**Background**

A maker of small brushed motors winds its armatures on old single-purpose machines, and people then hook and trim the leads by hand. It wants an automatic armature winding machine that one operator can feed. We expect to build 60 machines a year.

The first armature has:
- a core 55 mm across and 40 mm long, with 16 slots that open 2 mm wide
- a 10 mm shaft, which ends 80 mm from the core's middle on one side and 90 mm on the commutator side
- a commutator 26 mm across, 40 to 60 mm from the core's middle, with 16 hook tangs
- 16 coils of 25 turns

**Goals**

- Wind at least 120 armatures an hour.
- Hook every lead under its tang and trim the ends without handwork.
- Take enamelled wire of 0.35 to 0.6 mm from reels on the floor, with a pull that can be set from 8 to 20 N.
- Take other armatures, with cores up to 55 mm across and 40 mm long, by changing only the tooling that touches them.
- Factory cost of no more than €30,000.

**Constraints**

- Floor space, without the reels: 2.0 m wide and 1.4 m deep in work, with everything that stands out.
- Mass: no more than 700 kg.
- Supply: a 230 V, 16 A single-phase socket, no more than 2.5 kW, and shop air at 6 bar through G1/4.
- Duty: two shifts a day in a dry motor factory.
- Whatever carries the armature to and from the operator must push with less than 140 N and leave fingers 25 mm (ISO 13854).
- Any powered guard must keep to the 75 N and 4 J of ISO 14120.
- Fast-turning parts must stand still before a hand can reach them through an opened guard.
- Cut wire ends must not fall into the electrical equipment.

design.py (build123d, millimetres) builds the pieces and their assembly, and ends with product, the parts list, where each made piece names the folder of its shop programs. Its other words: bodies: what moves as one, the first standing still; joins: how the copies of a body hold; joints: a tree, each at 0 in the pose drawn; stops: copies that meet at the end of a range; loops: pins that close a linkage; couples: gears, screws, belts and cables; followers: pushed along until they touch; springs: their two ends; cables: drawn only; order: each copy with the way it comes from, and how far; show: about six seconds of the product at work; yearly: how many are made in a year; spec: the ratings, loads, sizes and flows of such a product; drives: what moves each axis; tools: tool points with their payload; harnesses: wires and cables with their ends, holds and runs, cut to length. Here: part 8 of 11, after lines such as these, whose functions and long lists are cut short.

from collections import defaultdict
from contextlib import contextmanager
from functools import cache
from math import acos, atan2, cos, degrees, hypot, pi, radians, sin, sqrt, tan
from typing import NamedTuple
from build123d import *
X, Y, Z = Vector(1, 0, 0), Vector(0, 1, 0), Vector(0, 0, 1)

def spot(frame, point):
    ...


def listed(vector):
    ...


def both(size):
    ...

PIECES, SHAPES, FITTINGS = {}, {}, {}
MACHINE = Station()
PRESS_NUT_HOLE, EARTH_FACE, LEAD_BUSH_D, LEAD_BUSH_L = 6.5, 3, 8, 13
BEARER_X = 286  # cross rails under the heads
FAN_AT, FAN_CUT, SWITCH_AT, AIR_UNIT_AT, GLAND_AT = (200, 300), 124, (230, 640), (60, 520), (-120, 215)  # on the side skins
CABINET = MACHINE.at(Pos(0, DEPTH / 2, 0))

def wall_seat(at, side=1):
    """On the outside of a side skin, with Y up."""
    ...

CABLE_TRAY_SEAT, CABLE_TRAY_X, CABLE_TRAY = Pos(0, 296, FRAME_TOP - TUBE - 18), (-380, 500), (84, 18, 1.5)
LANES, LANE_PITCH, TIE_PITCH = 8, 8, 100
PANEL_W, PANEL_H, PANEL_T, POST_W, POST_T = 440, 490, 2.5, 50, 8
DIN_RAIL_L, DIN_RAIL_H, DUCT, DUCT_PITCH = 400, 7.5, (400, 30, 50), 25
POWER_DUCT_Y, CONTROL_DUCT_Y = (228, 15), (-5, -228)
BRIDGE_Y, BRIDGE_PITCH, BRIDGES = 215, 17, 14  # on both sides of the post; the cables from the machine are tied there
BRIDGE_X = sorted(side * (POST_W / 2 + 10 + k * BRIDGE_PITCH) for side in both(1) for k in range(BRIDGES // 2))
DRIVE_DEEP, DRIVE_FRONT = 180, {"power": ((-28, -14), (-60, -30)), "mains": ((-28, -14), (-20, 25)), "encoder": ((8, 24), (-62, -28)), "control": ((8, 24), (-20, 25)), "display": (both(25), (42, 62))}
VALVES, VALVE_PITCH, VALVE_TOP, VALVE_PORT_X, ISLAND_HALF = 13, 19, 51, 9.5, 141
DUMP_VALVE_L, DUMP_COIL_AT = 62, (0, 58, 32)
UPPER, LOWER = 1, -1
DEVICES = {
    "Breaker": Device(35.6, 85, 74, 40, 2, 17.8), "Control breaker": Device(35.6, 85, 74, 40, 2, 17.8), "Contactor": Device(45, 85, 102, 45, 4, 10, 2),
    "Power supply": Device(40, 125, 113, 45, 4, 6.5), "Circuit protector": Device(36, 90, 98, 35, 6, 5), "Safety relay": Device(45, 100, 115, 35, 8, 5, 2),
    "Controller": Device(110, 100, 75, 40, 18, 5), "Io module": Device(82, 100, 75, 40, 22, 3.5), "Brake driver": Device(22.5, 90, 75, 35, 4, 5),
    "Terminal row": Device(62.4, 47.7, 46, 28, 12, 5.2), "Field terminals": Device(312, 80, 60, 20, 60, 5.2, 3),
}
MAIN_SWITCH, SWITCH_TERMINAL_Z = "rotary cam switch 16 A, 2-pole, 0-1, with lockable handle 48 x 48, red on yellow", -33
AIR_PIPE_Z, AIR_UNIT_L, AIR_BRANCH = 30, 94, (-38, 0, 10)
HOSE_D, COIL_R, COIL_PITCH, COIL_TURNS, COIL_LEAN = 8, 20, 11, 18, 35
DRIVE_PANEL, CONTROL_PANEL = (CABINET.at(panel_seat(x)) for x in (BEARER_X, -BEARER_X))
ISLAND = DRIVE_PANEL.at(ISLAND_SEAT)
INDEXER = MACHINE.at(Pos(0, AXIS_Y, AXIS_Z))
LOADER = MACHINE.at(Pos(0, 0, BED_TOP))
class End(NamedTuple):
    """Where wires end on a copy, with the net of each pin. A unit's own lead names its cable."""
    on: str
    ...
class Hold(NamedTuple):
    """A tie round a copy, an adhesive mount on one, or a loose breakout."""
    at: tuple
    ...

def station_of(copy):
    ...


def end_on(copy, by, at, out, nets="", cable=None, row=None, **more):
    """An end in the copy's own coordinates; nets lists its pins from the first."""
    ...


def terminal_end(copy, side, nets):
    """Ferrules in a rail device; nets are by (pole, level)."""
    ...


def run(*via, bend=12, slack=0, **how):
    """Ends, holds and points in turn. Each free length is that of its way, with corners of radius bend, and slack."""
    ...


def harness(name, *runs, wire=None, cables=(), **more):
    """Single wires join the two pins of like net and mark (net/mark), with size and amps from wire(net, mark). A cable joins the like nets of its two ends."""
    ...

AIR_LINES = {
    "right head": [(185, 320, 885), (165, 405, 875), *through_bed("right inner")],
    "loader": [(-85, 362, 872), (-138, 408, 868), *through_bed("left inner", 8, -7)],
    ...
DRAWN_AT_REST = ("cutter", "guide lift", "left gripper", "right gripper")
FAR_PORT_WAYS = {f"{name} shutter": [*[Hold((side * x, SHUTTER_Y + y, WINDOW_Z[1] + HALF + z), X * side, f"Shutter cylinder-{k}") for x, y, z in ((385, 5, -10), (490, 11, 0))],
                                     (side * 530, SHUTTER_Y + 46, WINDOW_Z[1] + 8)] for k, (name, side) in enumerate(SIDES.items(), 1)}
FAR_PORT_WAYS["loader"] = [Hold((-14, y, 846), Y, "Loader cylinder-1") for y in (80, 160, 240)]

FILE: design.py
def air_feed():
    ends = end_on("Air unit-1", "fitting", AIR_BRANCH, -Z), end_on("Dump valve-1", "fitting", Z * DUMP_VALVE_L, Z)
    return harness("Air feed", run(ends[0], (530, 425, 500), (505, 420, 270), ends[1], bend=60), cables=[{"kind": "blue PU hose 8x5", "d": HOSE_D, "from": ends[0], "to": ends[1]}])


def air_line(axis, valve_y):
    hose, mouth, copies = FITTINGS[axis]
    ports, valve = [end_on(copy, "fitting", mouth, X) for copy in copies], [end_on("Valve island-1", "fitting", (x, valve_y, VALVE_TOP), Z) for x in both(VALVE_PORT_X)]
    valve = valve[::-1] if axis in DRAWN_AT_REST else valve
    first, *way, last = *AIR_LINES[axis], *[ISLAND.point((0, valve_y + rise, VALVE_TOP + out - valve_y / 2)) for rise, out in ((70, 170), (0, 120))]
    upper, lower = Hold(first, Vector(way[0]) - first), Hold(last, -Y)
    tied = FAR_PORT_WAYS.get(axis)
    rod_side = [run(ports[0], tied[0], bend=0, slack=2 * (axis == "loader")), run(*tied, upper, bend=0, slack=2)] if tied else [run(ports[0], upper, bend=0, slack=14)]
    return harness(f"{axis.capitalize()} air", *rod_side, run(ports[1], upper, bend=0, slack=14), *[run(end, lower, bend=0, slack=1) for end in valve], run(upper, *way, lower, bend=0, cover="ties"),
                   cables=[{"kind": f"blue PU hose {hose}x{4 if hose == 6 else 2.5}", "d": hose, "from": start, "to": end} for start, end in zip(valve, ports)], **({"after": "@indexer"} if axis == "shield" else {}))


# ---------------------------------------------------------------- Wiring
COLOURS = {"L": "brown", "N": "blue", "PE": "green-yellow", "+24V": "brown", "0V": "blue"}
SIGNAL_COLOURS = ("black", "white", "grey", "pink", "red", "violet", "green", "yellow", "orange")
CABLE_D = {"2x0.14": 3, "3x0.14": 3.2, "2x0.25": 3.8, "4x0.25": 4.5, "18x0.25": 8.8}


def cable(lead, end, pins, amps=0.2):
    """A unit's lead, whose cores go to these pins of an end."""
    signals = [net for net in lead.nets.values() if net not in COLOURS]
    colours = COLOURS | {net: SIGNAL_COLOURS[k % len(SIGNAL_COLOURS)] for k, net in enumerate(signals)}
    return {"kind": f"{lead.cable} cable", "d": CABLE_D[lead.cable], "from": lead, "to": end, "cores": [[net, core, pin, colours[net], amps] for (core, net), pin in zip(lead.nets.items(), pins)]}


def duct(panel, y, depth, sense, *rows, taps=()):
    """The breakouts in a duct, in order along sense, and its runs. Each wire of a row (copy, side, the nets of each level) takes the nearest slot."""
    forks, runs = {x: Hold(panel.point((x, y, depth)), X) for x in taps}, []
    for copy, side, *levels in rows:
        own, slots_taken = panel.frame.inverse() * station_of(copy).frame, defaultdict(dict)
        for level, nets in enumerate(levels):
            for pole, net in enumerate(nets.split()):
                if net != "-":
                    x = DUCT_PITCH * round(spot(own, DEVICES[copy.rsplit("-", 1)[0]].entry(side, pole)).X / DUCT_PITCH)
                    slots_taken[x + DUCT_PITCH * (net in slots_taken.get(x, {}).values())][pole, level] = net  # a link within a row comes back by the next slot
        for x, nets in slots_taken.items():
            fork = forks.setdefault(x, Hold(panel.point((x, y, depth)), X))
            runs.append(run(terminal_end(copy, side, nets), panel.point((x, y - side * (DUCT[1] / 2 + 3), depth)), fork, bend=6, dressed=True))
    forks = [forks[x] for x in sorted(forks)][::sense]
    return forks, runs + [run(*forks, cover="ties", dressed=True)] * (len(forks) > 1)


def duct_bend(panel, x, ys, depth):
    return [panel.point((x, y, depth)) for y in ys]


def drive_socket(name):
    return *[sum(span) / 2 for span in DRIVE_FRONT[name]], DRIVE_DEEP


def earth_ring(number, net):
    return end_on(f"Earth stud-{number}", "ring M6", Z * EARTH_FACE, X, net, row=Z)


def switch_end(side, nets):
    return end_on("Main switch-1", "ferrule", (0, side * 22, SWITCH_TERMINAL_Z), Y * side, nets, row=X, pitch=14)


# L0, N0: from the lead. L, N: behind the main switch. L1, N1: behind C13. L2, N2: behind C4. L3, N3: behind the contactor.
def mains_wire(net, mark):
    size, amps = {"fan": (0.75, 0.1), "supply": (1.5, 0.7), "control": (1.5, 0.8), "lead": (1.5, 9.6)}.get(mark, (1.5, 3) if mark.isdigit() else (2.5, 9.6))
    return f"{size} mm2 {COLOURS[net.rstrip('0123')]}", amps * (net != "PE")


def mains_inlet():
    lead = End("Mains lead-1", "lead", Vector(CABINET.at(wall_seat(GLAND_AT)).point(Z * -12)), -X, {"1": "L0/lead", "2": "N0/lead", "3": "PE/lead"}, None, {})
    fork = Hold(lead.at - X * 40, X)
    return harness("Mains inlet", run(lead, fork, cover="orange sleeve"), run(fork, (490, 250, 200), (485, 220, 175), earth_ring(1, "PE/lead"), dressed=True),
                   run(fork, (545, 262, 225), (610, 340, 300), Hold((619, 440, 400), Y + Z, mount="Right skin-1"), (592, 605, 520), switch_end(LOWER, "L0/lead N0/lead"), bend=25, cover="orange sleeve", dressed=True), wire=mains_wire)


def mains_loom():
    panel, depth, (top, middle), taps = DRIVE_PANEL, 38, POWER_DUCT_Y, [DUCT_PITCH * k for k in (-6, -1, 4)]
    upper, upper_runs = duct(panel, top, depth, 1,
                             ("Terminal row-2", UPPER, "L/drives L/control N/drives N/control PE/supply PE/drives - - L2/supply - N2/supply"),
                             ("Breaker-1", UPPER, "L/drives N/drives"), ("Control breaker-1", UPPER, "L/control N/control"), ("Contactor-1", UPPER, "- - L1 N1"),
                             ("Terminal row-1", UPPER, "- " * 11 + "PE/drives"), ("Power supply-1", UPPER, "L2/supply N2/supply - PE/supply"))
    lower, lower_runs = duct(panel, middle, depth, -1,
                             ("Terminal row-2", LOWER, "L - N - PE PE/fan - L2/control L2/fan - N2/control N2/fan"),
                             ("Breaker-1", LOWER, "L1 N1"), ("Control breaker-1", LOWER, "L2/control N2/control"), ("Contactor-1", LOWER, "- - L3 N3"),
                             ("Terminal row-1", LOWER, "L3 L3/1 L3/2 L3/3 N3 N3/1 N3/2 N3/3 - PE/1 PE/2 PE/3"), taps=taps)
    feeds = [run(Hold(panel.point((x, middle, depth)), X), panel.point((x, -28, depth)), panel.point((x, -35, 150)), panel.point((x, -45, 215)),
                 end_on(f"Servo drive-{k}", "pluggable 5.08 3", drive_socket("mains"), Z, f"L3/{k} N3/{k} PE/{k}", row=Y), bend=22, cover="sleeve", dressed=True) for k, x in enumerate(taps, 1)]
    outlet, side, rear = Hold(panel.point((185, middle, depth)), X), Hold((545, 380, 450), Y), Hold((545, 480, 450), Y)
    fan = end_on("Filter fan-1", "lead", (-45, 20, -75), -Z, "L2/fan N2/fan PE/fan")
    return harness("Mains", *upper_runs, *lower_runs, *feeds, run(outlet, lower[0], dressed=True),
                   run(upper[-1], *duct_bend(panel, 222, POWER_DUCT_Y, depth), outlet, cover="spiral", dressed=True),
                   run(outlet, (545, 337, 450), side, bend=25, cover="spiral", dressed=True), run(side, rear, cover="spiral", dressed=True),
                   run(side, (545, 410, 440), (535, 380, 300), (490, 310, 190), earth_ring(2, "PE"), bend=20, dressed=True),
                   run(rear, (545, 520, 460), (550, 590, 600), (555, 605, 690), switch_end(UPPER, "L N"), bend=22, cover="sleeve", dressed=True),
                   run(rear, (540, 515, 440), fan, bend=22, cover="sleeve", dressed=True), wire=mains_wire, after="Gland nut-1")


FIELD_NETS, FIELD_LOOMS = [], []  # the signal of each field terminal, from the left; under it lie +24V and 0V


def field_loom(name, *runs, cables=(), **more):
    """The leads of units on the machine. The last run goes on over the control panel's next bridge to the next terminals."""
    leads, nets = [via[0] for via, *_ in runs if isinstance(via[0], End) and via[0].cable], {}
    for lead in leads:
        signals = [net for net in lead.nets.values() if net not in COLOURS]
        for net in lead.nets.values():
            pole, level = (signals.index(net), 2) if net in signals else (0, int(net == "+24V"))
            nets[len(FIELD_NETS) + pole, level] = net
        FIELD_NETS.extend(signals or "-")
    end, (via, bend, _, how), x = terminal_end("Field terminals-1", UPPER, nets), runs[-1], BRIDGE_X[len(FIELD_LOOMS)]
    lift, pins = PANEL_T + 0.6 * hypot(*[CABLE_D[lead.cable] for lead in leads]), iter(end.nets)
    trunk = run(*via, CONTROL_PANEL.point((x, PANEL_H / 2 + 12, lift + 8)), Hold(CONTROL_PANEL.point((x, BRIDGE_Y, lift)), Z, "Control panel-1"), end, bend=bend, **how)
    FIELD_LOOMS.append(harness(name, *runs[:-1], trunk, cables=[*[cable(lead, end, pins) for lead in leads], *cables], **more))


def lane_y(lane):
    return (lane - (LANES - 1) / 2) * LANE_PITCH


def in_tray(lane, d, first, *ties, leave=True):
    """Along a lane of the cable tray, and out over its open side to the control panel's next bridge."""
    y, bridge = lane_y(lane), BRIDGE_X[len(FIELD_LOOMS)] - BEARER_X
    way = [(x, y) for x in (first, *ties)] + [(bridge + 8, y), (bridge, CABLE_TRAY[0] / 2 + 6)] * leave
    points = [listed(spot(CABLE_TRAY_SEAT, (*at, CABLE_TRAY[2] + d / 2))) for at in way]
    return [Hold(at, X, "Cable tray-1") if x in ties else at for (x, _), at in zip(way, points)]
